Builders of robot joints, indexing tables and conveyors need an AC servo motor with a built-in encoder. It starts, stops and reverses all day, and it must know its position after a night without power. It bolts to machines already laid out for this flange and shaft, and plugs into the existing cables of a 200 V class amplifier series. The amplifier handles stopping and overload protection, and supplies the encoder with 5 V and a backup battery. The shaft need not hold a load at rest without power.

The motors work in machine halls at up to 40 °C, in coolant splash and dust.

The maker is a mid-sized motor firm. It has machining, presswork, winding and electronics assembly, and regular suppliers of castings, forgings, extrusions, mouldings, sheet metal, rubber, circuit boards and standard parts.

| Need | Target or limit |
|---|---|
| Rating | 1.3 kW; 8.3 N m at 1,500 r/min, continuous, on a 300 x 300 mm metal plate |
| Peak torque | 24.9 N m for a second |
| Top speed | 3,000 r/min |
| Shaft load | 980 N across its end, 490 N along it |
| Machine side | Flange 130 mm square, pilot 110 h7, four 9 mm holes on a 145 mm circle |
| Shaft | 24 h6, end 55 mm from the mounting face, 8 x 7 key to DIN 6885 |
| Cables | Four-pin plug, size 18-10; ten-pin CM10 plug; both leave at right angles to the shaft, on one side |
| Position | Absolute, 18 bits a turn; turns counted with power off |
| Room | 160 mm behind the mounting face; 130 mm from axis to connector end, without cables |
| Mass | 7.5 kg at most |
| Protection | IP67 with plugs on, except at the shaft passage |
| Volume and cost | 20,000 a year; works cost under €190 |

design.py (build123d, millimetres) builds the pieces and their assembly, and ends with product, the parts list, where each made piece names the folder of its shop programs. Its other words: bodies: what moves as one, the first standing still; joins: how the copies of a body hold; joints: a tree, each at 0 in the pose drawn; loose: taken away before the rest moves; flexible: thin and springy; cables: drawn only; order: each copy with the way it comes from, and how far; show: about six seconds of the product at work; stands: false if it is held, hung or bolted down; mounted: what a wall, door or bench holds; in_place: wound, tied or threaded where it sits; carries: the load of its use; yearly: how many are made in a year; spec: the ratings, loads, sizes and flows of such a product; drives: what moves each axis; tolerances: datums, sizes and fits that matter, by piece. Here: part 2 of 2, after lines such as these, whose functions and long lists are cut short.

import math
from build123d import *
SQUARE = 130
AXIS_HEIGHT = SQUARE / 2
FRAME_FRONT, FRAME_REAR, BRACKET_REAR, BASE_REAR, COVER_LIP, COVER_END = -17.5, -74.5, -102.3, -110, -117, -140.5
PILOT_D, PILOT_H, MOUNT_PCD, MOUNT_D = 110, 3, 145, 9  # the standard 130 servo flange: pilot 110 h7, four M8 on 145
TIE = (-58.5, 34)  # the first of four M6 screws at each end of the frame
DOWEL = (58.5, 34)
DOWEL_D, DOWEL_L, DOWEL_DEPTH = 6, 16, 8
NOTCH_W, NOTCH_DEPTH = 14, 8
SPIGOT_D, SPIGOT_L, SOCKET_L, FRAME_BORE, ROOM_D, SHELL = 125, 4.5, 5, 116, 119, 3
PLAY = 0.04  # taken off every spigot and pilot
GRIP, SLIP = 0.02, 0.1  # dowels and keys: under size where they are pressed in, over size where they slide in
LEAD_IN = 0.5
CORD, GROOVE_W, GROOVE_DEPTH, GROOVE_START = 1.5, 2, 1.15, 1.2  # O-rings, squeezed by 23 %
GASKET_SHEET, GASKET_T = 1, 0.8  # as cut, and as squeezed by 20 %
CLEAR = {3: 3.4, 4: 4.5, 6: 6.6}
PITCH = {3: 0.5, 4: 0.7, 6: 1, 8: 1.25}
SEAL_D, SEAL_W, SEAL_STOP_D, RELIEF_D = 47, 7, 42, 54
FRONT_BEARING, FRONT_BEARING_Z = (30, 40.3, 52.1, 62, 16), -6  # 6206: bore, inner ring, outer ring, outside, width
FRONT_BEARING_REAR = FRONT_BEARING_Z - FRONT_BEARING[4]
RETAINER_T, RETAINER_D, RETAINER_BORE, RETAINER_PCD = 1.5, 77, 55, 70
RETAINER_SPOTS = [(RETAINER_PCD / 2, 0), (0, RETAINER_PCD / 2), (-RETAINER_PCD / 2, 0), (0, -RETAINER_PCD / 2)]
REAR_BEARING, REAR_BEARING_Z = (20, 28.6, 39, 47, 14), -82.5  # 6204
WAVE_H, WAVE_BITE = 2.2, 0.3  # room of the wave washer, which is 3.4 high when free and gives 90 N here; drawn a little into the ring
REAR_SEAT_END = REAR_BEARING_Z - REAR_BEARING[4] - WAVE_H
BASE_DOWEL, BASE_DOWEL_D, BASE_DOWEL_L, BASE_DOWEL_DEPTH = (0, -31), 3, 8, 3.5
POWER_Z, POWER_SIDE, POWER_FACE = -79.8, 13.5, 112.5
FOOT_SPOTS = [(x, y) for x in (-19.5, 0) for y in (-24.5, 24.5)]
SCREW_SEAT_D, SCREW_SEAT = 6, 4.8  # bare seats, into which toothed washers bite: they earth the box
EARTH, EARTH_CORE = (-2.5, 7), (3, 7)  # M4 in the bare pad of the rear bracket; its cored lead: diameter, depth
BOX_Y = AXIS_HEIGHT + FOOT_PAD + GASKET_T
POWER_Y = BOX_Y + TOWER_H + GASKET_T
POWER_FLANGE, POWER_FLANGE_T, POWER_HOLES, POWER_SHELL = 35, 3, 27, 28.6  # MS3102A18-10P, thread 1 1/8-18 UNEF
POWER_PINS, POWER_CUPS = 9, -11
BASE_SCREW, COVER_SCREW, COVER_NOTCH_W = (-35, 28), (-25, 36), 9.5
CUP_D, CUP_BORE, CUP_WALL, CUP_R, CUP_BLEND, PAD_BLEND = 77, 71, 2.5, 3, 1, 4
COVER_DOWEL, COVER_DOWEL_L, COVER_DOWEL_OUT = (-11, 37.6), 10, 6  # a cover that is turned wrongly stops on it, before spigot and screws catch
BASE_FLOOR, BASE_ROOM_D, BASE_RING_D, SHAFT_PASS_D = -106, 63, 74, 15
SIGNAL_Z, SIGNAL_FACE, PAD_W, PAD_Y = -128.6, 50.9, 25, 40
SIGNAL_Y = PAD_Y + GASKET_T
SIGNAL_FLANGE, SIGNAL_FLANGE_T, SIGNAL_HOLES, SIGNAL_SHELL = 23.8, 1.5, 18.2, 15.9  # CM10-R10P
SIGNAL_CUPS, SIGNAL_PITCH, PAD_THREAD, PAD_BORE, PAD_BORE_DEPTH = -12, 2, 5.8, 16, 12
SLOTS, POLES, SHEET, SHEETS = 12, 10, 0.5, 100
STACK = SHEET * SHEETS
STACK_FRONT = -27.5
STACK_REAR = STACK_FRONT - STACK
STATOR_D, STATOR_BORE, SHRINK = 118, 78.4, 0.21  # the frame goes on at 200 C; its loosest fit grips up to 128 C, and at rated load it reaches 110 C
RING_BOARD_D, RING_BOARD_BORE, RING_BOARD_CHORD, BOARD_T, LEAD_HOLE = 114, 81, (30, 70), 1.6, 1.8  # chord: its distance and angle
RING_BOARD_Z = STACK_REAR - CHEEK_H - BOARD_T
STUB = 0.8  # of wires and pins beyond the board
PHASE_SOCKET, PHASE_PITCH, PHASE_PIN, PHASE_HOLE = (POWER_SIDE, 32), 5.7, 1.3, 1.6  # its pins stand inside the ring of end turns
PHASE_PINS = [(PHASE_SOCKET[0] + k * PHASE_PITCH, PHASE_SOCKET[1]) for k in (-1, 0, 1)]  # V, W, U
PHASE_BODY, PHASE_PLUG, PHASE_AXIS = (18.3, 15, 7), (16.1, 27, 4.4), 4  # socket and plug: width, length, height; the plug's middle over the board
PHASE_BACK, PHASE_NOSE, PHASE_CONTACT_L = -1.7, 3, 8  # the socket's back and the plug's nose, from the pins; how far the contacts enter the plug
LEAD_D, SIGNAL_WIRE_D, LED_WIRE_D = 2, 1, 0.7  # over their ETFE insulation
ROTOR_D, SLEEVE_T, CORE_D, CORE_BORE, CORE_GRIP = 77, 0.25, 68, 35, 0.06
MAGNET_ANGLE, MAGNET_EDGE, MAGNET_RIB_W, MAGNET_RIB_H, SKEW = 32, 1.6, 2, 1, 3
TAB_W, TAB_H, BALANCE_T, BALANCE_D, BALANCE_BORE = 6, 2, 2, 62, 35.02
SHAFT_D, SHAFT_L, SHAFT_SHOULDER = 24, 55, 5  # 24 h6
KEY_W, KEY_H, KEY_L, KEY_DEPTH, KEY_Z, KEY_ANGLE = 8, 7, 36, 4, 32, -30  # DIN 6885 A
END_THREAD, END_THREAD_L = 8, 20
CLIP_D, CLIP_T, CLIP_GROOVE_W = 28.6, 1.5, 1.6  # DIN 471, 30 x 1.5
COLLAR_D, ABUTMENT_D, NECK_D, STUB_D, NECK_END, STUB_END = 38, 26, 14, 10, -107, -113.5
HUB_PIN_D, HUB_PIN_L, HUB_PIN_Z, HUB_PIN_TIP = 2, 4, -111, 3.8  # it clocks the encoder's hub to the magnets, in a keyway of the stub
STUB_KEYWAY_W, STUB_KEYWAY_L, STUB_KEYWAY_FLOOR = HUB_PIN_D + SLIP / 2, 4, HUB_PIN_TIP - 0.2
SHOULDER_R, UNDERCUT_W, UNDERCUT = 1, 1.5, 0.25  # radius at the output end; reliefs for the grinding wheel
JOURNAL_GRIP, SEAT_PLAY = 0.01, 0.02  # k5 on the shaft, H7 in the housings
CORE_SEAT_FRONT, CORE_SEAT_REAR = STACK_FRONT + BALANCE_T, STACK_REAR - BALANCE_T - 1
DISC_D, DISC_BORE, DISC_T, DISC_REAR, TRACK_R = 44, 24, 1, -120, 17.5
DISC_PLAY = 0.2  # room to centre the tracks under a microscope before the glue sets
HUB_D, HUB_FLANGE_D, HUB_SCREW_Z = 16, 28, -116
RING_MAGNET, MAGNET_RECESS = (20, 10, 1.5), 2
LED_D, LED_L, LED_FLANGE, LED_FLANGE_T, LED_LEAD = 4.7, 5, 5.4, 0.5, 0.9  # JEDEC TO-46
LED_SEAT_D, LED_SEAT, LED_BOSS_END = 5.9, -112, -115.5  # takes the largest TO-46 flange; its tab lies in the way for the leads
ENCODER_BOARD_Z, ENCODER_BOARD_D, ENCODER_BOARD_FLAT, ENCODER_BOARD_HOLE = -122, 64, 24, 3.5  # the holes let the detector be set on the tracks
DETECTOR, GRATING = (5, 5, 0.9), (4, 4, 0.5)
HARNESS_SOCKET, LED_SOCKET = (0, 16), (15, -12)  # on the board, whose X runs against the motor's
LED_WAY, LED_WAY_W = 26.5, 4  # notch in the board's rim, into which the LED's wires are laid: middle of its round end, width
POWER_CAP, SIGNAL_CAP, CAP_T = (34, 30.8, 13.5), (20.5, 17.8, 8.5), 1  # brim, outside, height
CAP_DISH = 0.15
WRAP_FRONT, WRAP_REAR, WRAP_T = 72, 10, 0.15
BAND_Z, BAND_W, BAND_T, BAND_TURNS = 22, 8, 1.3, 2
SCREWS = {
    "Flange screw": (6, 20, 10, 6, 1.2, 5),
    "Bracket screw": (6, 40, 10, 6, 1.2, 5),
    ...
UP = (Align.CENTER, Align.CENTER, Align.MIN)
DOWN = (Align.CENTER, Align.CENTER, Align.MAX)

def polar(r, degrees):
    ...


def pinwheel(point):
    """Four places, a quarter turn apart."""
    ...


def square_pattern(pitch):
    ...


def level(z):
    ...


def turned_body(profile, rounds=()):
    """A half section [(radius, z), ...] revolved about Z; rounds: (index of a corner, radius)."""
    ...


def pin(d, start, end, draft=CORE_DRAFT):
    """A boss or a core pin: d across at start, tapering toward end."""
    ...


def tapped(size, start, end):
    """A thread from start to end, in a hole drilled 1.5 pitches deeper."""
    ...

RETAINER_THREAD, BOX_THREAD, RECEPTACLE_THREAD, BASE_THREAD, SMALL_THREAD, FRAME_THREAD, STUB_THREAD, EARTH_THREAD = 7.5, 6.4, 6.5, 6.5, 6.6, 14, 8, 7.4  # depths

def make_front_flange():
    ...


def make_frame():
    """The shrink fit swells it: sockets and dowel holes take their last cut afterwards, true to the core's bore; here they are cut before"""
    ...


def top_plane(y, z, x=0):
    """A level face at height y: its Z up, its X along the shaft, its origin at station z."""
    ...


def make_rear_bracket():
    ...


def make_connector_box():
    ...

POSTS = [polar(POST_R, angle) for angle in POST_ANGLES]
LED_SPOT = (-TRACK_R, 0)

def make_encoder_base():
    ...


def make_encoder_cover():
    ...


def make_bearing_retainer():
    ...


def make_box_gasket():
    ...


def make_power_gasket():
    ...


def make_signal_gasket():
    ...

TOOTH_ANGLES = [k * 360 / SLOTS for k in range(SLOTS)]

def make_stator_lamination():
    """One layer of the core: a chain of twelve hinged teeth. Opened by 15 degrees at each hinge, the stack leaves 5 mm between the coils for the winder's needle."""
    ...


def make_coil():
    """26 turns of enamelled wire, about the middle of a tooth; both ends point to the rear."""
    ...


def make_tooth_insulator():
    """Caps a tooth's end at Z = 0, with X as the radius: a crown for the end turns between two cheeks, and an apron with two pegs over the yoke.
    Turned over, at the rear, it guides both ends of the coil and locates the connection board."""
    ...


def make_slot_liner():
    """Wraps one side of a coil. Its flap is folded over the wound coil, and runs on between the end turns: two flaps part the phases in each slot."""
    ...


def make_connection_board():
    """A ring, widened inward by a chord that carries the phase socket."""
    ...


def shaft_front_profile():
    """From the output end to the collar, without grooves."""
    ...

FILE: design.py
def shaft_rear_profile():
    """From the encoder's end to the collar."""
    stub, neck, journal, seat = (STUB_D - PLAY / 2) / 2, NECK_D / 2, (REAR_BEARING[0] + JOURNAL_GRIP) / 2, (CORE_BORE + CORE_GRIP) / 2
    end = REAR_BEARING_Z - REAR_BEARING[4] - 1
    return [(stub - LEAD_IN, STUB_END), (stub, STUB_END + LEAD_IN), (stub, NECK_END), (neck, NECK_END), (neck, end), (journal - LEAD_IN, end), (journal, end + 1), (journal, REAR_BEARING_Z),
            (ABUTMENT_D / 2, REAR_BEARING_Z), (ABUTMENT_D / 2, CORE_SEAT_REAR), (seat - LEAD_IN, CORE_SEAT_REAR), (seat, CORE_SEAT_REAR + 1), (seat, CORE_SEAT_FRONT), (COLLAR_D / 2, CORE_SEAT_FRONT)]


TAB_SLOT_START, TAB_SLOT_END, TAB_SLOT_FLOOR = CORE_SEAT_REAR - 4, CORE_SEAT_FRONT - BALANCE_T + 1.5, CORE_BORE / 2 - TAB_H - 0.2
SHAFT_GROOVES = [  # rear edge, width, diameter of the floor
    (FRONT_BEARING_Z, CLIP_GROOVE_W, CLIP_D),
    (FRONT_BEARING_REAR, UNDERCUT_W, FRONT_BEARING[0] - 2 * UNDERCUT),
    (REAR_BEARING_Z - UNDERCUT_W, UNDERCUT_W, REAR_BEARING[0] - 2 * UNDERCUT),
    (NECK_END - UNDERCUT_W, UNDERCUT_W, STUB_D - 2 * UNDERCUT),
]


def make_shaft():
    with BuildPart() as shaft:
        add(turned_body([(0, SHAFT_L), *shaft_front_profile(), *shaft_rear_profile()[::-1], (0, STUB_END)], [(3, SHOULDER_R)]))
        for edge, width, floor in SHAFT_GROOVES:
            with BuildSketch(level(edge)):
                Circle(COLLAR_D / 2)
                Circle(floor / 2, mode=Mode.SUBTRACT)
            extrude(amount=width, mode=Mode.SUBTRACT)
        with BuildSketch(Plane((SHAFT_D / 2 - KEY_DEPTH, 0, KEY_Z), x_dir=(0, 0, 1), z_dir=(1, 0, 0))):
            SlotOverall(KEY_L, KEY_W - GRIP)
        extrude(amount=KEY_H, mode=Mode.SUBTRACT)
        with BuildSketch(Plane((TAB_SLOT_FLOOR, 0, TAB_SLOT_START), x_dir=(0, 0, 1), z_dir=(1, 0, 0))):  # keyway for the tabs of the core
            RectangleRounded(TAB_SLOT_END - TAB_SLOT_START, TAB_W + 0.1, 1.5, align=(Align.MIN, Align.CENTER))
        extrude(amount=KEY_H, mode=Mode.SUBTRACT)
        with BuildSketch(Plane((STUB_KEYWAY_FLOOR, 0, STUB_END), x_dir=(0, 0, 1), z_dir=(1, 0, 0))):
            SlotOverall(2 * STUB_KEYWAY_L, STUB_KEYWAY_W)
        extrude(amount=HUB_PIN_L, mode=Mode.SUBTRACT)
        add(tapped(END_THREAD, SHAFT_L, SHAFT_L - END_THREAD_L), mode=Mode.SUBTRACT)
        add(tapped(4, STUB_END, STUB_END + STUB_THREAD), mode=Mode.SUBTRACT)
    return shaft.part


def make_rotor_lamination():
    """The ribs stand half the skew off the key tab: turned over, the rear half of the stack gives the whole of it."""
    with BuildPart() as lamination:
        with BuildSketch():
            Circle(CORE_D / 2)
            with PolarLocations(CORE_D / 2, POLES, 180 / POLES + SKEW / 2):
                RectangleRounded(2 * MAGNET_RIB_H, MAGNET_RIB_W, 0.4)
            Circle(CORE_BORE / 2, mode=Mode.SUBTRACT)
            with Locations((CORE_BORE / 2, 0)):
                RectangleRounded(2 * TAB_H, TAB_W, 0.5)
        extrude(amount=SHEET)
    return lamination.part


def make_balance_ring():
    with BuildPart() as ring:
        with BuildSketch():
            Circle(BALANCE_D / 2)
            Circle(BALANCE_BORE / 2, mode=Mode.SUBTRACT)
        extrude(amount=BALANCE_T)
    return ring.part


def hub_profile():
    """Outside of the encoder hub, from the shaft's shoulder to the disc's pilot."""
    seat, pilot = DISC_REAR + DISC_T, (DISC_BORE - DISC_PLAY) / 2
    return [(HUB_D / 2 - LEAD_IN, NECK_END), (HUB_D / 2, NECK_END - LEAD_IN), (HUB_D / 2, HUB_SCREW_Z - 0.5), (HUB_FLANGE_D / 2, HUB_SCREW_Z - 0.5), (HUB_FLANGE_D / 2, seat), (pilot, seat), (pilot, DISC_REAR + 0.3), (pilot - 0.3, DISC_REAR)]


def make_encoder_hub():
    recess, floor = (RING_MAGNET[0] + 0.1) / 2, DISC_REAR + MAGNET_RECESS
    with BuildPart() as hub:
        add(turned_body([(0, NECK_END), *hub_profile(), (recess, DISC_REAR), (recess, floor), (4, floor), (4, HUB_SCREW_Z), (0, HUB_SCREW_Z)]))
        add(turned_body([(0, NECK_END), (STUB_D / 2 + 0.3, NECK_END), (STUB_D / 2, NECK_END - 0.3), (STUB_D / 2, STUB_END - 0.5), (0, STUB_END - 0.5)]), mode=Mode.SUBTRACT)
        add(pin(CLEAR[4], NECK_END, DISC_REAR, 0), mode=Mode.SUBTRACT)
        with BuildSketch(Plane((0, 0, HUB_PIN_Z), z_dir=(1, 0, 0))):
            Circle((HUB_PIN_D - GRIP) / 2)
        extrude(amount=HUB_D, mode=Mode.SUBTRACT)
    return hub.part


BOARD_HOLES = [(-x, y) for x, y in POSTS]


def make_encoder_board():
    with BuildPart() as board:
        with BuildSketch():
            Circle(ENCODER_BOARD_D / 2)
            split(bisect_by=Plane.XZ.offset(-ENCODER_BOARD_FLAT))
            with Locations(*BOARD_HOLES):
                Circle(ENCODER_BOARD_HOLE / 2, mode=Mode.SUBTRACT)
            with Locations((ENCODER_BOARD_D / 2, 0)):
                SlotCenterToCenter(ENCODER_BOARD_D - 2 * LED_WAY, LED_WAY_W, mode=Mode.SUBTRACT)
        extrude(amount=BOARD_T)
    return board.part


# ================================================================ bought parts
def tube(outside, bore, length):
    with BuildPart() as part:
        Cylinder(outside / 2, length, align=UP)
        Cylinder(bore / 2, length, align=UP, mode=Mode.SUBTRACT)
    return part.part


def block(size):
    with BuildPart() as part:
        Box(*size, align=UP)
    return part.part


def ball_track(bearing, play=0):
    _, inner, outer, _, width = bearing
    with BuildPart(mode=Mode.PRIVATE) as track:
        with Locations((0, 0, width / 2)):
            Torus((inner + outer) / 4, 0.8 * (outer - inner) / 2 + play)
    return track.part


def make_inner_ring(bearing):
    bore, inner, _, _, width = bearing
    with BuildPart() as ring:
        add(tube(inner, bore, width))
        chamfer(ring.edges().filter_by(GeomType.CIRCLE).group_by(SortBy.RADIUS)[0], 0.6)
        add(ball_track(bearing, 0.03), mode=Mode.SUBTRACT)
    return ring.part


def make_outer_ring(bearing):
    """With both seals, and its balls as one ring"""
    _, inner, outer, outside, width = bearing
    with BuildPart() as ring:
        add(tube(outside, outer, width))
        chamfer(ring.edges().filter_by(GeomType.CIRCLE).group_by(SortBy.RADIUS)[-1], 0.6)
        add(ball_track(bearing))
        with Locations((0, 0, 0.4), (0, 0, width - 1.4)):
            add(tube(outer, inner + 0.1, 1))
    return ring.part


def make_shaft_seal():
    r, h, w = FRONT_BEARING[0] / 2, (SEAL_D - FRONT_BEARING[0]) / 2, SEAL_W
    case = [(0.93, 0), (1, 0.1), (1, 0.9), (0.93, 1), (0.76, 1), (0.72, 0.95), (0.72, 0.28)]
    lip = [(0.3, 0.28), (0.25, 0.42), (0.3, 0.56), (0.3, 0.76), (0.36, 0.8), (0.36, 0.88), (0.3, 0.95), (0.23, 0.95), (0, 0.72), (0.205, 0.28), (0.22, 0)]
    with BuildPart() as seal:
        with BuildSketch(Plane.XZ):
            Polygon(*[(r + a * h, b * w) for a, b in case], *[(r + a * w, b * w) for a, b in lip], align=None)
            with Locations((r + 0.34 * w, 0.66 * w)):
                Circle(0.07 * w)  # garter spring
        revolve(axis=Axis.Z)
    return seal.part


def make_o_ring(bore):
    with BuildPart() as ring:
        Torus((bore + CORD) / 2, CORD / 2)
    return ring.part


def make_wave_washer():
    outside, bore, thickness = 46.6, 39.2, 0.6
    wave = (WAVE_H + WAVE_BITE - thickness) / 2
    rims = [Edge.make_spline([(*polar(d / 2, a), wave + polar(wave, 3 * a)[0]) for a in range(0, 360, 10)], periodic=True) for d in (bore, outside)]
    with BuildPart() as washer:
        extrude(Face.make_surface_from_curves(*rims), amount=thickness, dir=(0, 0, 1))
    return washer.part


def make_circlip():
    inner, width, lug, gap = CLIP_D / 2, 3.5, 5, 4.2
    with BuildPart() as clip:
        with BuildSketch():
            with Locations((0, 0.2 * width)):
                Circle(inner + 0.8 * width)
            with Locations((0, -0.6 * inner)):
                Rectangle(gap + 8, inner, align=(Align.CENTER, Align.MAX))
            Circle(inner + lug, mode=Mode.INTERSECT)
            Circle(inner, mode=Mode.SUBTRACT)
            Rectangle(gap, 2 * inner, align=(Align.CENTER, Align.MAX), mode=Mode.SUBTRACT)
            with Locations((-gap, -inner - 2.4), (gap, -inner - 2.4)):
                Circle(1, mode=Mode.SUBTRACT)
        extrude(amount=CLIP_T)
    return clip.part


def make_key():
    with BuildPart() as key:
        with BuildSketch():
            SlotOverall(KEY_L, KEY_W)
        extrude(amount=KEY_H)
        chamfer(key.edges().group_by(Axis.Z)[-1], 0.4)
    return key.part


def make_dowel(d, length):
    with BuildPart() as dowel:
        Cylinder(d / 2, length, align=UP)
        chamfer(dowel.edges().filter_by(GeomType.CIRCLE), d / 10)
    return dowel.part


def make_screw(name):
    """The washer bears on Z = 0 and the shank points down."""
    d, length, head, height, washer, key = SCREWS[name]
    with BuildPart() as screw:
        Cylinder(d / 2, length - washer, align=DOWN)
        chamfer(screw.edges().sort_by(Axis.Z)[0], d / 10)
        Cylinder(head / 2, washer - 0.2, align=UP)
        Cylinder(head / 2 - 0.4, washer, align=UP)
        with Locations((0, 0, washer)):
            Cylinder(head / 2, height, align=UP)
        fillet(screw.edges().sort_by(Axis.Z)[-1], height * (0.12 if key else 0.6))
        with BuildSketch(level(washer + height)):
            if key:
                RegularPolygon(key / 2, 6, major_radius=False)
            else:
                Rectangle(0.55 * head, 0.13 * head)
                Rectangle(0.13 * head, 0.55 * head)
        extrude(amount=-0.6 * height, mode=Mode.SUBTRACT)
    return screw.part


def make_magnet():
    """Crowned, for a nearly sinusoidal flux."""
    r, half = CORE_D / 2, MAGNET_ANGLE / 2
    with BuildPart() as magnet:
        with BuildSketch():
            with BuildLine():
                ThreePointArc(polar(r, -half), (r, 0), polar(r, half))
                ThreePointArc(polar(r + MAGNET_EDGE, -half), (ROTOR_D / 2 - SLEEVE_T, 0), polar(r + MAGNET_EDGE, half))
                for angle in (-half, half):
                    Line(polar(r, angle), polar(r + MAGNET_EDGE, angle))
            make_face()
        extrude(amount=STACK / 2)
    return magnet.part


def receptacle(flange, flange_t, holes, shell, height, body_d, body_l, contacts, pin_d, cup_end):
    """A flanged circular socket with pins; its flange bears on Z = 0 and its solder cups hang below."""
    with BuildPart() as socket:
        with BuildSketch():
            RectangleRounded(flange, flange, (flange - holes) / 2)
            with Locations(*square_pattern(holes)):
                Circle(3.2 / 2, mode=Mode.SUBTRACT)
        extrude(amount=flange_t)
        Cylinder(shell / 2, height, align=UP)
        chamfer(socket.edges().sort_by(Axis.Z)[-1], 0.5)
        Cylinder(body_d / 2, body_l, align=DOWN)
        with BuildSketch(level(height)):
            Circle(0.42 * shell)
            with Locations((0.42 * shell, 0)):  # key
                Rectangle(0.1 * shell, 0.08 * shell, mode=Mode.SUBTRACT)
        extrude(amount=flange_t + 1 - height, mode=Mode.SUBTRACT)
        with Locations(*contacts):
            Cylinder(pin_d / 2, height - 2, align=UP)
            Cylinder(0.7 * pin_d, -cup_end, align=DOWN)
    return socket.part


def make_power_receptacle():
    with BuildPart() as socket:
        add(receptacle(POWER_FLANGE, POWER_FLANGE_T, POWER_HOLES, POWER_SHELL, POWER_FACE - POWER_Y, 27, 7, square_pattern(POWER_PINS), 2.4, POWER_CUPS))
        for k in range(10):  # the coupling thread, as rings
            z, r = POWER_FLANGE_T + 3 + k * 25.4 / 18, POWER_SHELL / 2
            add(turned_body([(r - 0.7, z), (r + 0.2, z - 0.55), (r + 0.2, z + 0.55)]), mode=Mode.SUBTRACT)
    return socket.part


SIGNAL_CONTACTS = [(x, (k - (count - 1) / 2) * SIGNAL_PITCH * 1.25) for x, count in ((2.5, 3), (0, 4), (-2.5, 3)) for k in range(count)]  # pins 1 to 10, in rows from the key


def make_signal_receptacle():
    return receptacle(SIGNAL_FLANGE, SIGNAL_FLANGE_T, SIGNAL_HOLES, SIGNAL_SHELL, SIGNAL_FACE - SIGNAL_Y, 15, 8, SIGNAL_CONTACTS, 1, SIGNAL_CUPS)


def make_cap(size, shell):
    """A push-on cap with a brim and a dished top; the shell's end touches Z = 0."""
    brim, outside, height = size
    with BuildPart() as cap:
        add(turned_body([(0, CAP_T - CAP_DISH), (shell / 2 - 1, CAP_T - CAP_DISH), (shell / 2, CAP_T), (brim / 2, CAP_T), (brim / 2, 0), (outside / 2, 0), (outside / 2 - 0.15, CAP_T - height),
                         (shell / 2 + 0.3, CAP_T - height), (shell / 2 - 0.02, CAP_T - height + 1), (shell / 2 - 0.02, 0), (0, 0)], [(3, 0.4), (5, 0.6)]))
    return cap.part


def wrap_outline(gap):
    """Round the shaft and over its key."""
    r, top = SHAFT_D / 2, SHAFT_D / 2 - KEY_DEPTH + KEY_H
    angle = math.degrees(math.atan2(KEY_W / 2, top) + math.acos(r / math.hypot(KEY_W / 2, top)))
    with BuildSketch(mode=Mode.PRIVATE) as outline:
        with BuildLine():
            ThreePointArc(polar(r, angle), (-r, 0), polar(r, -angle))
            Polyline(polar(r, -angle), (top, -KEY_W / 2), (top, KEY_W / 2), polar(r, angle))
        make_face()
        if gap:
            offset(amount=gap)
    return outline.sketch


def make_shaft_wrap():
    with BuildPart() as wrap:
        extrude(level(WRAP_REAR) * wrap_outline(WRAP_T), amount=WRAP_FRONT - WRAP_REAR)
        extrude(level(WRAP_REAR) * wrap_outline(0), amount=WRAP_FRONT - WRAP_REAR - WRAP_T, mode=Mode.SUBTRACT)
    return wrap.part


def make_rubber_band():
    """Twice round; the turns lie side by side"""
    with BuildPart(mode=Mode.PRIVATE) as turn:
        extrude(wrap_outline(WRAP_T + BAND_T), amount=BAND_W / BAND_TURNS)
        fillet(turn.edges().filter_by(Plane.XY), 0.8)
    with BuildPart() as band:
        with Locations(*[(0, 0, k * BAND_W / BAND_TURNS) for k in range(BAND_TURNS)]):
            add(turn.part)
        extrude(wrap_outline(WRAP_T), amount=BAND_W, mode=Mode.SUBTRACT)
    return band.part


def phase_plug_body(less=0):
    width, length, height = PHASE_PLUG
    with BuildPart(mode=Mode.PRIVATE) as body:
        Box(width - less, length, height, align=(Align.CENTER, Align.MIN, Align.CENTER))
        with Locations((PHASE_PITCH / 2, 0, -height / 2)):  # key
            Box(1.5, PHASE_BODY[1], 0.8, align=(Align.CENTER, Align.MIN, Align.MAX))
    return body.part


def make_phase_plug():
    """Its nose is at Y = 0; the leads leave along +Y. They are drawn up to the socket's contacts, without their crimps"""
    with BuildPart() as plug:
        add(phase_plug_body())
        with BuildSketch(Plane.XZ):
            with GridLocations(PHASE_PITCH, 0, len(PHASE_PINS), 1):
                Circle((LEAD_D + SLIP) / 2)
        extrude(amount=-PHASE_PLUG[1], mode=Mode.SUBTRACT)
    return plug.part


def make_phase_socket():
    """Stands on Z = 0, open toward +Y; its pins go down through the board."""
    with BuildPart() as socket:
        with Locations((0, PHASE_BACK)):
            Box(*PHASE_BODY, align=(Align.CENTER, Align.MIN, Align.MIN))
        with Locations((0, PHASE_NOSE, PHASE_AXIS)):
            add(phase_plug_body(PLUG_GRIP), mode=Mode.SUBTRACT)
        with BuildSketch(Plane((0, PHASE_NOSE, PHASE_AXIS), x_dir=(1, 0, 0), z_dir=(0, 1, 0))):
            with GridLocations(PHASE_PITCH, 0, len(PHASE_PINS), 1):
                Circle(PHASE_PIN / 2)
        extrude(amount=PHASE_CONTACT_L)
        with GridLocations(PHASE_PITCH, 0, len(PHASE_PINS), 1):
            Cylinder(PHASE_PIN / 2, BOARD_T + STUB, align=DOWN)
    return socket.part


LUG_T, LUG_L, LUG_D = 0.8, 12, 3.6


def make_earth_lug():
    """The lead leaves along +Y."""
    with BuildPart() as lug:
        with BuildSketch():
            Circle(3.3)
            Rectangle(LUG_D, LUG_L - 4, align=(Align.CENTER, Align.MIN))
            Circle(4.3 / 2, mode=Mode.SUBTRACT)
        extrude(amount=LUG_T)
        with BuildSketch(Plane.XZ.offset(-LUG_L)):
            with Locations((0, LUG_D / 2)):
                Circle(LUG_D / 2)
                Circle((LEAD_D + 0.1) / 2, mode=Mode.SUBTRACT)
        extrude(amount=5)
    return lug.part


def make_led():
    """A TO-46 can with a lens, which looks along +Z; its flange has an index tab."""
    with BuildPart() as led:
        Cylinder(LED_D / 2, LED_L, align=UP)
        fillet(led.edges().sort_by(Axis.Z)[-1], 1.2)
        with BuildSketch():
            Circle(LED_FLANGE / 2)
            Rectangle(LED_FLANGE / 2 + 1, 1, align=(Align.MAX, Align.CENTER))
        extrude(amount=LED_FLANGE_T)
        with Locations((LED_LEAD, -LED_LEAD), (-LED_LEAD, LED_LEAD)):
            Cylinder(0.22, 1, align=DOWN)
    return led.part


SOCKET_H, SOCKET_DEPTH, SOCKET_BACK = 6.4, 9.4, -4.4  # Molex DuraClik, side entry
PLUG_L, PLUG_H, PLUG_AXIS, PLUG_PITCH, PLUG_GRIP = 10, 3.5, 2.75, 2, 0.06


def make_plug(ways, less=0):
    """Its nose is at Y = 0; the wires leave along +Y."""
    with BuildPart() as plug:
        Box(ways * PLUG_PITCH + 1.8 - less, PLUG_L, PLUG_H, align=(Align.CENTER, Align.MIN, Align.CENTER))
        with Locations((0, 0, PLUG_H / 2)):  # key
            Box(2, PLUG_L, 1, align=(Align.CENTER, Align.MIN, Align.MIN))
    return plug.part


def make_socket(ways):
    """Stands on Z = 0, open toward +Y."""
    with BuildPart() as socket:
        with Locations((0, SOCKET_BACK)):
            Box(ways * PLUG_PITCH + 4, SOCKET_DEPTH, SOCKET_H, align=(Align.CENTER, Align.MIN, Align.MIN))
        with Locations((0, 0, PLUG_AXIS)):
            add(make_plug(ways, PLUG_GRIP), mode=Mode.SUBTRACT)
    return socket.part


# ================================================================ places
MOTOR = Location(Plane((0, 0, AXIS_HEIGHT), x_dir=(0, 1, 0), z_dir=(1, 0, 0)))
ROTOR = MOTOR * Rot(0, 0, KEY_ANGLE)
FLIP = Rot(180, 0, 0)
STACK_MIDDLE = (STACK_FRONT + STACK_REAR) / 2
BOX = MOTOR * Location(top_plane(BOX_Y, POWER_Z, POWER_SIDE))
POWER = MOTOR * Location(top_plane(POWER_Y, POWER_Z, POWER_SIDE))
SIGNAL = MOTOR * Location(top_plane(SIGNAL_Y, SIGNAL_Z))
BOARD = MOTOR * Pos(0, 0, ENCODER_BOARD_Z) * Rot(0, 180, 0)
HARNESS_PLACE, LED_PLACE = BOARD * Pos(*HARNESS_SOCKET, BOARD_T) * Rot(0, 0, 180), BOARD * Pos(*LED_SOCKET, BOARD_T)
PHASE_PLACE = MOTOR * Pos(*PHASE_SOCKET, RING_BOARD_Z) * Rot(0, 180, 0)
PHASE_PLUG_PLACE = PHASE_PLACE * Pos(0, PHASE_NOSE, PHASE_AXIS)
EARTH_PLACE = BOX * Pos(*EARTH, -GASKET_T) * Rot(0, 0, 180)
TEETH = [MOTOR * Rot(0, 0, angle) * Pos(0, 0, STACK_MIDDLE) for angle in TOOTH_ANGLES]
HALF_TEETH = [tooth * side for tooth in TEETH for side in (Location(), FLIP)]
ROTOR_HALVES = [ROTOR * Pos(0, 0, STACK_MIDDLE) * side for side in (Location(), FLIP)]
GASKET_SEAT = Pos(0, 0, -(GASKET_SHEET + GASKET_T) / 2)
RING_MIDDLE = GROOVE_START + GROOVE_W / 2


def front(z, spot=(0, 0)):
    return MOTOR * Pos(*spot, z)


def rear(z, spot=(0, 0)):
    return MOTOR * Pos(*spot, z) * FLIP


if __name__ == "__main__":
    screw = {name: make_screw(name) for name in SCREWS}
    stator_lamination, rotor_lamination, insulator, coil = make_stator_lamination(), make_rotor_lamination(), make_tooth_insulator(), make_coil()
    magnet, balance_ring, liner, dowel, frame_ring = make_magnet(), make_balance_ring(), make_slot_liner(), make_dowel(DOWEL_D, DOWEL_L), make_o_ring(SPIGOT_D - 2 * CORD)
    assembly = Compound(children=[
        MOTOR * make_frame(),  # Frame-1
        MOTOR * make_front_flange(),  # Front flange-1
        MOTOR * make_rear_bracket(),  # Rear bracket-1
        BOX * make_connector_box(),  # Connector box-1
        MOTOR * make_encoder_base(),  # Encoder base-1
        MOTOR * make_encoder_cover(),  # Encoder cover-1
        *[front(STACK_FRONT - (k + 1) * SHEET) * stator_lamination for k in range(SHEETS)],  # Stator lamination
        *[place * liner for place in HALF_TEETH],  # Slot liner
        *[place * Pos(0, 0, STACK / 2) * insulator for place in HALF_TEETH],  # Tooth insulator
        *[place * coil for place in TEETH],  # Coil
        front(RING_BOARD_Z) * make_connection_board(),  # Connection board-1
        PHASE_PLACE * make_phase_socket(),  # Phase socket-1
        PHASE_PLUG_PLACE * make_phase_plug(),  # Phase plug-1
        EARTH_PLACE * make_earth_lug(),  # Earth lug-1
        EARTH_PLACE * Pos(0, 0, LUG_T) * screw["Earth screw"],  # Earth screw-1
        ROTOR * make_shaft(),  # Shaft-1
        *[half * Pos(0, 0, k * SHEET) * rotor_lamination for half, ks in zip(ROTOR_HALVES, (range(SHEETS // 2)[::-1], range(SHEETS // 2))) for k in ks],  # Rotor lamination
        *[half * Rot(0, 0, k * 360 / POLES + SKEW / 2) * magnet for half in ROTOR_HALVES for k in range(POLES)],  # Magnet
        front(STACK_REAR) * tube(ROTOR_D, ROTOR_D - 2 * SLEEVE_T, STACK),  # Magnet sleeve-1
        *[half * Pos(0, 0, STACK / 2) * balance_ring for half in ROTOR_HALVES],  # Balance ring
        ROTOR * Location(Plane((SHAFT_D / 2 - KEY_DEPTH, 0, KEY_Z), x_dir=(0, 0, 1), z_dir=(1, 0, 0))) * make_key(),  # Key-1
        front(FRONT_BEARING_REAR) * make_inner_ring(FRONT_BEARING),  # Front bearing inner ring-1
        front(FRONT_BEARING_REAR) * make_outer_ring(FRONT_BEARING),  # Front bearing outer ring-1
        rear(REAR_BEARING_Z) * make_inner_ring(REAR_BEARING),  # Rear bearing inner ring-1
        rear(REAR_BEARING_Z) * make_outer_ring(REAR_BEARING),  # Rear bearing outer ring-1
        rear(FRONT_BEARING_REAR) * make_bearing_retainer(),  # Bearing retainer-1
        *[rear(FRONT_BEARING_REAR - RETAINER_T, spot) * screw["Small screw"] for spot in RETAINER_SPOTS],  # Retainer screw
        front(FRONT_BEARING_Z) * make_circlip(),  # Circlip-1
        front(REAR_SEAT_END) * make_wave_washer(),  # Wave washer-1
        front(PILOT_H - SEAL_W) * make_shaft_seal(),  # Shaft seal-1
        *[front(z) * frame_ring for z in (FRAME_FRONT - RING_MIDDLE, FRAME_REAR + RING_MIDDLE)],  # Frame O-ring
        front(BRACKET_REAR - GROOVE_DEPTH / 2) * make_o_ring(BASE_RING_D),  # Base O-ring-1
        front(BASE_REAR - RING_MIDDLE) * make_o_ring(CUP_BORE - 2 * CORD),  # Cover O-ring-1
        *[front(z - DOWEL_L / 2, DOWEL) * dowel for z in (FRAME_FRONT, FRAME_REAR)],  # Frame dowel
        front(BRACKET_REAR - 3, BASE_DOWEL) * make_dowel(BASE_DOWEL_D, BASE_DOWEL_L),  # Base dowel-1
        front(BASE_REAR - COVER_DOWEL_OUT, COVER_DOWEL) * make_dowel(BASE_DOWEL_D, COVER_DOWEL_L),  # Cover dowel-1
        *[front(-NOTCH_DEPTH, spot) * screw["Flange screw"] for spot in pinwheel(TIE)],  # Flange screw
        *[rear(BRACKET_REAR, spot) * screw["Bracket screw"] for spot in pinwheel(TIE)],  # Bracket screw
        *[rear(BASE_REAR, spot) * screw["Base screw"] for spot in pinwheel(BASE_SCREW)],  # Base screw
        *[rear(COVER_LIP, spot) * screw["Cover screw"] for spot in pinwheel(COVER_SCREW)],  # Cover screw
        BOX * GASKET_SEAT * make_box_gasket(),  # Box gasket-1
        *[BOX * Pos(*spot, SCREW_SEAT) * screw["Box screw"] for spot in FOOT_SPOTS],  # Box screw
        POWER * GASKET_SEAT * make_power_gasket(),  # Power gasket-1
        POWER * make_power_receptacle(),  # Power receptacle-1
        *[POWER * Pos(*spot, POWER_FLANGE_T) * screw["Power receptacle screw"] for spot in square_pattern(POWER_HOLES)],  # Power receptacle screw
        SIGNAL * GASKET_SEAT * make_signal_gasket(),  # Signal gasket-1
        SIGNAL * make_signal_receptacle(),  # Signal receptacle-1
        *[SIGNAL * Pos(*spot, SIGNAL_FLANGE_T) * screw["Small screw"] for spot in square_pattern(SIGNAL_HOLES)],  # Signal receptacle screw
        ROTOR * make_encoder_hub(),  # Encoder hub-1
        ROTOR * Pos(HUB_PIN_TIP, 0, HUB_PIN_Z) * Rot(0, 90, 0) * make_dowel(HUB_PIN_D, HUB_PIN_L),  # Hub pin-1
        rear(HUB_SCREW_Z) * screw["Hub screw"],  # Hub screw-1
        front(DISC_REAR) * tube(DISC_D, DISC_BORE, DISC_T),  # Code disc-1
        rear(DISC_REAR + MAGNET_RECESS) * tube(*RING_MAGNET),  # Turn magnet-1
        rear(LED_SEAT, LED_SPOT) * make_led(),  # Encoder LED-1

        BOARD * make_encoder_board(),  # Encoder board-1
        front(ENCODER_BOARD_Z, LED_SPOT) * block(DETECTOR),  # Detector-1
        front(ENCODER_BOARD_Z + DETECTOR[2], LED_SPOT) * block(GRATING),  # Grating-1
        *[BOARD * Pos(*spot, BOARD_T) * screw["Small screw"] for spot in BOARD_HOLES],  # Board screw
        HARNESS_PLACE * make_socket(6),  # Harness socket-1
        HARNESS_PLACE * Pos(0, 0, PLUG_AXIS) * make_plug(6),  # Harness plug-1
        LED_PLACE * make_socket(2),  # LED socket-1
        LED_PLACE * Pos(0, 0, PLUG_AXIS) * make_plug(2),  # LED plug-1
        POWER * Pos(0, 0, POWER_FACE - POWER_Y) * make_cap(POWER_CAP, POWER_SHELL),  # Power cap-1
        SIGNAL * Pos(0, 0, SIGNAL_FACE - SIGNAL_Y) * make_cap(SIGNAL_CAP, SIGNAL_SHELL),  # Signal cap-1
        ROTOR * make_shaft_wrap(),  # Shaft wrap-1
        ROTOR * Pos(0, 0, BAND_Z) * make_rubber_band(),  # Rubber band-1
    ])


# ================================================================ product
def copies(name, count, first=1):
    return [f"{name}-{k}" for k in range(first, first + count)]


def made(folder, material, finish):
    return {"folder": folder, "material": material, "finish": finish}


def bought(name, material, finish, grams, **more):
    return {"bought": name, "material": material, "finish": finish, "grams": grams, **more}


def bought_screw(name, finish="stainless steel", locked=False, lock="spring"):
    d, length, head, height, washer, key = SCREWS[name]
    grams = round(7.85e-3 * math.pi / 4 * (d * d * length + 0.85 * head * head * (height + washer)), 1)
    return bought(f"{'socket head cap' if key else 'cross recessed pan head'} screw M{d}x{length} with captive {lock} washer{' and threadlocker' if locked else ''}",
                  "alloy steel 42CrMo4" if key else "stainless steel 304", finish, grams, threads=[{"male": True, "d": d, "pitch": PITCH[d], "from": [0, 0, 0], "to": [0, 0, washer - length]}])


def fit(d, z, under, over, nominal=None):
    """The limits of a round face, drawn d across at station z; they count from its nominal size, if that is another."""
    return {"at": [0, d / 2, z], "size": [round((nominal or d) - d + limit, 3) for limit in (under, over)]}


def put(names, way, travel):
    return {"put": [names] if isinstance(names, str) else names, "from": way, "travel": travel}


def stacked(names, way):
    return [{"put": names[:1]}, *[put(name, way, 10) for name in names[1:]]]


def lead(d, finish, *stations):
    """A wire through (place, point, direction) stations."""
    return {"d": d, "finish": finish, "through": [["housing", list((place * Pos(*at)).position), list((place * Pos(*way)).position - place.position)] for place, at, way in stations]}


AHEAD, BEHIND, ABOVE, BELOW = [1, 0, 0], [-1, 0, 0], [0, 0, 1], [0, 0, -1]
STATOR_SHEETS, ROTOR_SHEETS = copies("Stator lamination", SHEETS), copies("Rotor lamination", SHEETS)
SEATED_SHEETS = round((STACK_FRONT - FRAME_REAR - SOCKET_L - LEAD_IN) / SHEET)
LINERS, INSULATORS, COILS, MAGNETS = copies("Slot liner", 2 * SLOTS), copies("Tooth insulator", 2 * SLOTS), copies("Coil", SLOTS), copies("Magnet", 2 * POLES)
CASTING, PAINT, IRON = "aluminium A380", "black paint", "electrical steel M400-50A"
CUPS = dict(zip("CDAB", square_pattern(POWER_PINS)))  # insert 18-10: seen on the pins, the letters run clockwise from the key
LEAD_STARTS = [  # V, W, U, earth: where the lead comes out, and its length inside
    *[(PHASE_PLUG_PLACE * Pos(k * PHASE_PITCH, PHASE_PLUG[1]), PHASE_PLUG[1] - PHASE_CONTACT_L) for k in (1, 0, -1)],
    (EARTH_PLACE * Pos(0, LUG_L - 1, LUG_D / 2), 3),
]
POWER_LEADS = [  # colour, pin, and the bends under the receptacle: their slack lets the box be tipped forward while plug and lug go in
    ("white", "B", [(-9, -7.5, -11), (-9.5, 6.5, -12), (-18, 4, -20), (-12.5, -5.5, -20.5)]),
    ("black", "C", [(-12.5, 2.5, -15.5), (0.5, -2, -12.5), (-5, -12, -17.5), (-13, -2.5, -23.5)]),
    ("red", "A", [(-3.5, -1, -11), (8, 2, -8.5), (4, 11, -12), (-17.5, 5, -15)]),
    ("green", "D", [(-8.5, -11.5, -15.5), (-16.5, -9.5, -15), (-16, -2, -18), (-5.5, 1, -18.5)]),
]
HARNESS = [  # 5 V, 0 V, the serial pair, battery, shield: colour, pin as in the series' encoder cable, and the layer in which the wire crosses the others
    ("red", 8, 3), ("black", 5, 0), ("blue", 1, 0), ("white", 2, 1), ("orange", 4, 0), ("green", 10, 2)]
LOOP_L, LOOP_R, LOOP_LAYER = 30, 3.2, 1.4  # the harness's loop lets the cover be held off while its plug goes in


def power_lead(start, inside, colour, cup, bends):
    points = [Vector(p) for p in ((POWER.inverse() * start).position, *bends, (*CUPS[cup], POWER_CUPS))]
    between = [(POWER, here, (after - before).normalized()) for before, here, after in zip(points, points[1:], points[2:])]
    return lead(LEAD_D, f"{colour} plastic", *[(start, (0, y, 0), (0, 1, 0)) for y in (-inside, 0)], *between, (POWER, points[-1], ABOVE))


def signal_wire(k, colour, number, layer):
    x, low, radius, cup = ((len(HARNESS) - 1) / 2 - k) * PLUG_PITCH, PLUG_AXIS, LOOP_R + layer * LOOP_LAYER / 2, SIGNAL_CONTACTS[number - 1]
    loop = [(x, PLUG_L, low, (0, 1, 0)), (x, LOOP_L, low, (0, 1, 0)), (x, LOOP_L + radius, low + radius, (0, 0, 1)), (x, LOOP_L, low + 2 * radius, (0, -1, 0)), (cup[1], 0, low + 2 * radius, (0, -1, 0))]
    return lead(SIGNAL_WIRE_D, f"{colour} plastic", *[(HARNESS_PLACE, at, way) for *at, way in loop], (SIGNAL, (*cup, SIGNAL_CUPS), ABOVE))


def led_wire(side, colour):
    x, y = LED_SPOT[0] + side * LED_LEAD, side * LED_LEAD
    return lead(LED_WIRE_D, f"{colour} plastic", (MOTOR, (x, y, LED_SEAT + 1), (-0.3, 0, 1)), (MOTOR, (LED_SPOT[0] - 3.5, y, LED_SEAT + 3.3), (-1, 0, 0)), (MOTOR, (-LED_WAY, y, LED_BOSS_END), (0, 0, -1)),
                (BOARD, (LED_WAY, y, BOARD_T), (0, 0, 1)), (BOARD, (LED_SOCKET[0] + 5, 3 + side, BOARD_T + 6), (-1, 0, 0)), (LED_PLACE, (-side, PLUG_L, PLUG_AXIS), (0, -1, 0)))


product = {
    "name": "AC servo motor with absolute encoder, 1.3 kW, 130 mm flange",
    "yearly": 20000,
    "pieces": {
        "Frame": made("frame", "aluminium 6063-T6", PAINT),
        "Front flange": made("front_flange", CASTING, PAINT),
        "Rear bracket": made("rear_bracket", CASTING, PAINT),
        "Connector box": made("connector_box", CASTING, PAINT),
        "Encoder base": made("encoder_base", CASTING, PAINT),
        "Encoder cover": made("encoder_cover", CASTING, PAINT),
        "Stator lamination": made("stator_lamination", IRON, "grey steel"),
        "Slot liner": {**made("slot_liner", "PET film with aramid paper, 155 C", "white plastic"), "flexible": True},
        "Tooth insulator": made("tooth_insulator", "PBT-GF30 V0", "black plastic"),
        "Coil": {**made("coil", "copper", "copper"), "flexible": True},  # soft wire while it is wound, rigid once varnished
        "Connection board": made("connection_board", "FR4", "green plastic"),
        "Shaft": made("shaft", "steel C45", "bright steel"),
        "Rotor lamination": made("rotor_lamination", IRON, "grey steel"),
        "Balance ring": made("balance_ring", "stainless steel 304", "stainless steel"),
        "Bearing retainer": made("bearing_retainer", "steel DC01", "zinc steel"),
        "Encoder hub": made("encoder_hub", "aluminium 6061-T6", "aluminium"),
        "Encoder board": made("encoder_board", "FR4", "green plastic"),
        "Box gasket": made("box_gasket", "rubber NBR", "black rubber"),
        "Power gasket": made("power_gasket", "rubber NBR", "black rubber"),
        "Signal gasket": made("signal_gasket", "rubber NBR", "black rubber"),
        "Magnet": bought("arc magnet N45SH, crowned, 25 x 19.6 x 4.25", "neodymium", "nickel", 12.6),
        "Magnet sleeve": bought("glass-fibre epoxy tube 77 x 76.5 x 50", "glass-fibre epoxy", "clear", 5.7),
        "Key": bought("parallel key DIN6885 A 8 x 7 x 36, steel C45", "steel C45", "bright steel", 15),
        "Front bearing inner ring": bought("deep groove ball bearing 6206-2RZ, 30 x 62 x 16", "bearing steel 100Cr6", "bright steel", 60),
        "Front bearing outer ring": bought("deep groove ball bearing 6206-2RZ, 30 x 62 x 16", "bearing steel 100Cr6", "bright steel", 140),  # behind the lip seal, its own seals don't rub
        "Rear bearing inner ring": bought("deep groove ball bearing 6204-2RS, 20 x 47 x 14, FKM seals, polyurea grease", "bearing steel 100Cr6", "bright steel", 31),
        "Rear bearing outer ring": bought("deep groove ball bearing 6204-2RS, 20 x 47 x 14, FKM seals, polyurea grease", "bearing steel 100Cr6", "bright steel", 75),
        "Circlip": bought("shaft circlip DIN 471 30 x 1.5, groove 28.6 x 1.6", "spring steel", "blackened spring steel", 3.2),
        "Wave washer": bought("wave spring washer for bearing 6204, 46.6 x 39.2 x 0.6, free height 3.4, 90 N at 2.2", "spring steel", "bright steel", 2.3, flexible=True),
        "Shaft seal": bought("rotary shaft seal 30 x 47 x 7, type A, FKM", "rubber FKM", "black rubber", 15.8),
        "Frame O-ring": {"bought": "ORING 122x1.5"},
        "Base O-ring": {"bought": "ORING 74x1.5"},
        "Cover O-ring": {"bought": "ORING 68x1.5"},
        "Frame dowel": {"bought": "ISO2338 6x16"},
        "Base dowel": {"bought": "ISO2338 3x8"},
        "Cover dowel": {"bought": "ISO2338 3x10"},
        "Hub pin": {"bought": "ISO2338 2x4"},
        "Flange screw": bought_screw("Flange screw", "zinc steel"),
        "Bracket screw": bought_screw("Bracket screw", "blackened steel"),
        **{name: bought_screw(name, "zinc steel", lock="toothed") for name in ("Box screw", "Power receptacle screw")},
        "Base screw": bought_screw("Base screw", "zinc steel"),
        **{name: bought_screw(name) for name in ("Cover screw", "Earth screw")},
        "Hub screw": bought_screw("Hub screw", locked=True),
        "Signal receptacle screw": bought_screw("Small screw"),
        **{name: bought_screw("Small screw", locked=True) for name in ("Retainer screw", "Board screw")},
        "Phase socket": bought("wire-to-board power connector: shrouded right-angle header, 3 ways at 5.7, keyed, 600 V 20 A, 150 C", "PA46", "black plastic", 2.4),
        "Phase plug": bought("wire-to-board power connector: plug with crimp contacts and friction lock, 3 ways at 5.7, keyed, 600 V 20 A, 150 C", "PA46", "black plastic", 3),
        "Earth lug": bought("bare ring terminal 1.25 mm2, M4", "copper, tinned", "tin", 0.6),
        "Power receptacle": bought("flange receptacle MS3102A18-10P, 4 pins, 500 V 23 A, IP67", "aluminium", "black paint", 30),
        "Signal receptacle": bought("flange receptacle CM10-R10P, 10 pins, 3 A, IP67", "zinc", "nickel", 12),
        "Code disc": bought("glass code disc 44 x 24 x 1, 18 bit nonius tracks", "glass", "clear", 2.7),
        "Grating": bought("glass index grating 4 x 4 x 0.5", "glass", "clear", 0.02),
        "Detector": bought("photodiode array with amplifiers, optoQFN 5 x 5, 3.3 V", "epoxy", "black plastic", 0.06),
        "Encoder LED": bought("infrared LED 850 nm 20 mA, TO-46 with lens", "steel", "gold", 0.3),
        "Turn magnet": bought("ring magnet 20 x 10 x 1.5, magnetised across, neodymium N35SH", "neodymium", "nickel", 2.7),
        "Harness socket": bought("Molex DuraClik board socket 502352, 6 ways, 3 A, 125 C", "PA46", "white plastic", 0.6),
        "Harness plug": bought("Molex DuraClik ISL plug, 6 ways, keyed, 125 C", "PBT", "white plastic", 0.4),
        "LED socket": bought("Molex DuraClik board socket 502352, 2 ways, 3 A, 125 C", "PA46", "white plastic", 0.3),
        "LED plug": bought("Molex DuraClik ISL plug, 2 ways, keyed, 125 C", "PBT", "white plastic", 0.2),
        "Power cap": bought("protective cap for shell size 18", "LDPE", "#e8321a plastic", 2.1),
        "Signal cap": bought("protective cap for shell size 10", "LDPE", "#e8321a plastic", 0.7),
        "Shaft wrap": bought("rust-preventing film bag, 0.15 thick", "LDPE", "clear", 0.8, flexible=True),
        "Rubber band": bought("rubber band 8 wide", "rubber NR", "#b9741a rubber", 0.8),
    },
    "bodies": {
        "housing": ["Frame-1"],
        "rotor": ["Shaft-1", *ROTOR_SHEETS, *MAGNETS, "Magnet sleeve-1", *copies("Balance ring", 2), "Key-1", "Circlip-1", "Front bearing inner ring-1", "Rear bearing inner ring-1",
                  "Encoder hub-1", "Hub pin-1", "Hub screw-1", "Code disc-1", "Turn magnet-1"],
        "wrap": ["Shaft wrap-1", "Rubber band-1"],
        "power cap": ["Power cap-1"],
        "signal cap": ["Signal cap-1"],
    },
    "joins": [
        *[[a, b, "glue"] for sheets in (STATOR_SHEETS, ROTOR_SHEETS) for a, b in zip(sheets, sheets[1:])],  # the strip's bonding varnish, baked under pressure
        *[[sheet, "Frame-1", "press"] for sheet in STATOR_SHEETS[:SEATED_SHEETS]],  # the frame is shrunk on hot
        *[[sheet, "Shaft-1", "press"] for sheet in ROTOR_SHEETS],
        *[[name, "Connection board-1", "solder"] for name in (*COILS, "Phase socket-1")],  # varnish also bonds coils, liners, insulators, core and board into one
        *[[magnet, ROTOR_SHEETS[SHEETS // 4 + k // POLES * SHEETS // 2], "glue"] for k, magnet in enumerate(MAGNETS)],  # each to its whole half of the stack
        *[["Magnet sleeve-1", magnet, "glue"] for magnet in MAGNETS],
        *[[name, "Shaft-1", "press"] for name in (*copies("Balance ring", 2), "Key-1", "Front bearing inner ring-1", "Rear bearing inner ring-1")],
        ["Circlip-1", "Shaft-1", "snap"],
        ["Shaft seal-1", "Front flange-1", "press"],
        *[[name, "Frame-1", "press"] for name in copies("Frame dowel", 2)],
        ["Base dowel-1", "Rear bracket-1", "press"],
        ["Cover dowel-1", "Encoder base-1", "press"],
        ["Hub pin-1", "Encoder hub-1", "press"],
        ["Hub screw-1", "Shaft-1", "glue"],  # threadlocker: the shaft turns both ways
        ["Code disc-1", "Encoder hub-1", "glue"],  # elastic UV silicone on the seat only: the gap round the pilot stays dry, so that the warm hub can grow in the glass
        ["Turn magnet-1", "Encoder hub-1", "glue"],
        ["Encoder LED-1", "Encoder base-1", "glue"],
        ["Grating-1", "Detector-1", "glue"],
        *[[name, "Encoder board-1", "solder"] for name in ("Detector-1", "Harness socket-1", "LED socket-1")],
        ["Harness plug-1", "Harness socket-1", "press"],  # the plugs hold by their locks and come out by hand
        ["LED plug-1", "LED socket-1", "press"],
        ["Phase plug-1", "Phase socket-1", "press"],
        ["Rubber band-1", "Shaft wrap-1", "press"],  # stretched over it
    ],
    "joints": [
        {"name": "shaft", "type": "hinge", "on": "housing", "moves": "rotor", "at": [0, 0, AXIS_HEIGHT], "axis": AHEAD},
        {"name": "wrap", "type": "slide", "on": "rotor", "moves": "wrap", "at": [SHAFT_L, 0, AXIS_HEIGHT], "axis": AHEAD, "range": [0, 60], "loose": True},
        {"name": "power cap", "type": "slide", "on": "housing", "moves": "power cap", "at": list(POWER.position), "axis": ABOVE, "range": [0, 30], "loose": True},
        {"name": "signal cap", "type": "slide", "on": "housing", "moves": "signal cap", "at": list(SIGNAL.position), "axis": ABOVE, "range": [0, 30], "loose": True},
    ],
    "tolerances": {
        "Frame": {"features": [fit(STATOR_D - SHRINK, STACK_MIDDLE, -0.012, 0.012)]},  # the shrink fit alone keeps the hot core from turning
        "Stator lamination": {"features": [fit(STATOR_D, SHEET / 2, -0.053, 0.053)]},
        "Rotor lamination": {"features": [fit(CORE_BORE, SHEET / 2, -0.035, 0.035)]},  # always tight on the shaft
        "Front flange": {"features": [fit(FRONT_BEARING[3] + SEAT_PLAY, FRONT_BEARING_Z - FRONT_BEARING[4] / 2, 0, 0.03, FRONT_BEARING[3])]},  # H7
        "Rear bracket": {"features": [fit(REAR_BEARING[3] + SEAT_PLAY, REAR_BEARING_Z - REAR_BEARING[4] / 2, 0, 0.025, REAR_BEARING[3])]},  # H7
    },
    # The rated torque holds up to 1500 r/min; from there to the top speed of 3000 r/min the power stays at 1.3 kW
    "drives": [{"joint": "shaft", "by": [COILS[0], MAGNETS[0]], "rated": 8.3, "peak": 24.9, "speed": 3000 * 6, "brake": False}],
    # Power: three phases of a 200 V class amplifier, 13.3 A rated and 44 A for a second, U, V, W at pins A, B, C of the power receptacle; leads of 1.25 mm2 to
    #   a keyed plug on the connection board, which joins four coils a phase in star. Pin D is earth, led to its own screw in the rear bracket; the
    #   toothed washers of their screws earth box and shell. Breaker and overload cut-out are the amplifier's: the motor is never on the mains.
    # Heat: about 170 W at rated load bring the winding to 130 C and the encoder to 105 C in a room of 40 C; its insulation is chosen for class F, 155 C. The encoder's circuits
    #   must also read the temperature and trip the amplifier before the frame passes 120 C.
    # Encoder: 5 V 0.1 A and a 3.6 V battery from the amplifier, the RS-485 pair and the shield, through the signal receptacle and six wires to
    #   the encoder board. Two wires take 20 mA from there to the LED. There is no brake or fan; the stop circuit is the amplifier's.
    "cables": [
        *[power_lead(*start, *way) for start, way in zip(LEAD_STARTS, POWER_LEADS)],
        *[signal_wire(k, *wire) for k, wire in enumerate(HARNESS)],
        *[led_wire(side, colour) for side, colour in ((1, "black"), (-1, "red"))],
    ],
    "order": [
        {"group": "ring", "steps": [{"put": ["Connection board-1"]}, put("Phase socket-1", BEHIND, 10)]},
        {"group": "stator", "steps": [
            *stacked(STATOR_SHEETS, BEHIND),
            put(LINERS[0::2], AHEAD, 70),
            put(LINERS[1::2], AHEAD, 70),
            put(INSULATORS[0::2], AHEAD, 30),
            put(INSULATORS[1::2], BEHIND, 30),
            # The bonded core is broken at its joint, opened at its eleven hinges and wound tooth by tooth; the liners' flaps are folded in,
            # the core is closed round a mandrel and its joint welded in the groove. Here it stays closed
            *[{"put": [coil], "in_place": "wound"} for coil in COILS],
            put("@ring", BEHIND, 10)]},
        {"group": "core", "steps": stacked(ROTOR_SHEETS, BEHIND)},
        {"group": "rotor", "steps": [
            {"put": ["Shaft-1"]},
            put("Balance ring-1", BEHIND, 95),
            put("@core", BEHIND, 95),
            put(MAGNETS[:POLES], AHEAD, 30),
            put(MAGNETS[POLES:], BEHIND, 35),
            put("Magnet sleeve-1", BEHIND, 95),
            put("Balance ring-2", BEHIND, 45),
            put(["Rear bearing inner ring-1", "Rear bearing outer ring-1"], BEHIND, 40)]},
        {"group": "drive end", "steps": [
            {"put": ["Front flange-1"]},
            put(["Front bearing inner ring-1", "Front bearing outer ring-1"], BEHIND, 25),
            put("Bearing retainer-1", BEHIND, 10),
            put(copies("Retainer screw", 4), BEHIND, 15),
            put("Frame O-ring-1", BEHIND, 15),
            put("@rotor", BEHIND, 90),
            put("Circlip-1", AHEAD, 70),
            put("Shaft seal-1", AHEAD, 70)]},
        {"group": "bracket", "steps": [
            {"put": ["Rear bracket-1"]},
            put("Wave washer-1", AHEAD, 35),
            put("Frame O-ring-2", AHEAD, 15),
            put("Base dowel-1", BEHIND, 15)]},
        {"group": "base", "steps": [{"put": ["Encoder base-1"]}, put("Encoder LED-1", BEHIND, 20), put("Cover dowel-1", BEHIND, 20), put("Base O-ring-1", AHEAD, 10), put("Cover O-ring-1", BEHIND, 20)]},
        {"group": "hub", "steps": [{"put": ["Encoder hub-1"]}, put("Hub pin-1", [0, *polar(1, KEY_ANGLE)], 10), put("Turn magnet-1", BEHIND, 10)]},
        {"group": "board", "steps": [{"put": ["Encoder board-1"]}, put("Detector-1", AHEAD, 10), put("Grating-1", AHEAD, 10), put(["Harness socket-1", "LED socket-1"], BEHIND, 10)]},
        {"group": "cover", "steps": [{"put": ["Encoder cover-1"]}, put("Signal gasket-1", ABOVE, 10), put("Signal receptacle-1", ABOVE, 20), put(copies("Signal receptacle screw", 4), ABOVE, 20)]},
        # The box is wired on the bench: its four leads are soldered into the cups first, and carry the phase plug and the earth lug.
        {"group": "box", "steps": [{"put": ["Connector box-1"]}, put("Power gasket-1", ABOVE, 10), put("Power receptacle-1", ABOVE, 20), put(copies("Power receptacle screw", 4), ABOVE, 30)]},
        {"put": ["Frame-1"]},
        put("@stator", BEHIND, 80),
        put("Frame dowel-1", AHEAD, 15),
        put("Frame dowel-2", BEHIND, 30),
        put("@drive end", AHEAD, 110),
        put(copies("Flange screw", 4), AHEAD, 35),
        put("@bracket", BEHIND, 50),
        put(copies("Bracket screw", 4), BEHIND, 45),
        put("Box gasket-1", ABOVE, 10),
        put("Phase plug-1", ABOVE, 40),
        put("Earth lug-1", ABOVE, 10),
        put("Earth screw-1", ABOVE, 15),
        put("@box", ABOVE, 15),
        put(copies("Box screw", 4), ABOVE, 35),
        put("@base", BEHIND, 20),
        put(copies("Base screw", 4), BEHIND, 30),
        put("@hub", BEHIND, 20),
        put("Hub screw-1", BEHIND, 20),
        put("Code disc-1", BEHIND, 10),  # centred while the shaft turns in its own bearings, then glued
        put("@board", BEHIND, 10),  # set by the detector's signals, then screwed down
        put(copies("Board screw", 3), BEHIND, 20),
        put("LED plug-1", ABOVE, 6),
        put("Harness plug-1", BELOW, 6),
        put("@cover", BEHIND, 30),
        put(copies("Cover screw", 4), BEHIND, 40),
        put("Key-1", [0, *polar(1, KEY_ANGLE)], 15),
        put("Shaft wrap-1", AHEAD, 55),
        put("Rubber band-1", AHEAD, 60),
        put(["Power cap-1", "Signal cap-1"], ABOVE, 20),
    ],
    "show": [
        {"move": {"wrap": 60, "power cap": 30, "signal cap": 30}, "seconds": 1},
        {"move": {"shaft": 120}, "seconds": 0.7},
        {"move": {"shaft": 210}, "seconds": 0.5},
        {"move": {"shaft": -150}, "seconds": 1.2},
        {"move": {"shaft": 1080}, "seconds": 2.6, "steady": True},
    ],
    "carries": [{"on": ["Shaft-1"], "newtons": 980}],
    "stands": False,
    "mounted": ["Front flange-1"],
    "spec": {
        "size": [WRAP_FRONT - COVER_END, SQUARE, None],
        "grams": 6500,
        "volts": 200, "watts": 1300,
        "ip": 67,  # with both plugs on, and but for the shaft passage
        "mates": [["Front flange-1", "PCD 145"]],
        "loads": [{"on": "Shaft-1", "newtons": 980, "way": [0, 0, -1], "at": [SHAFT_L, 0, AXIS_HEIGHT]}, {"on": "Shaft-1", "newtons": 490, "way": BEHIND, "at": [SHAFT_L, 0, AXIS_HEIGHT]}, {"joint": "shaft", "newton_metres": 24.9}],
    },
}
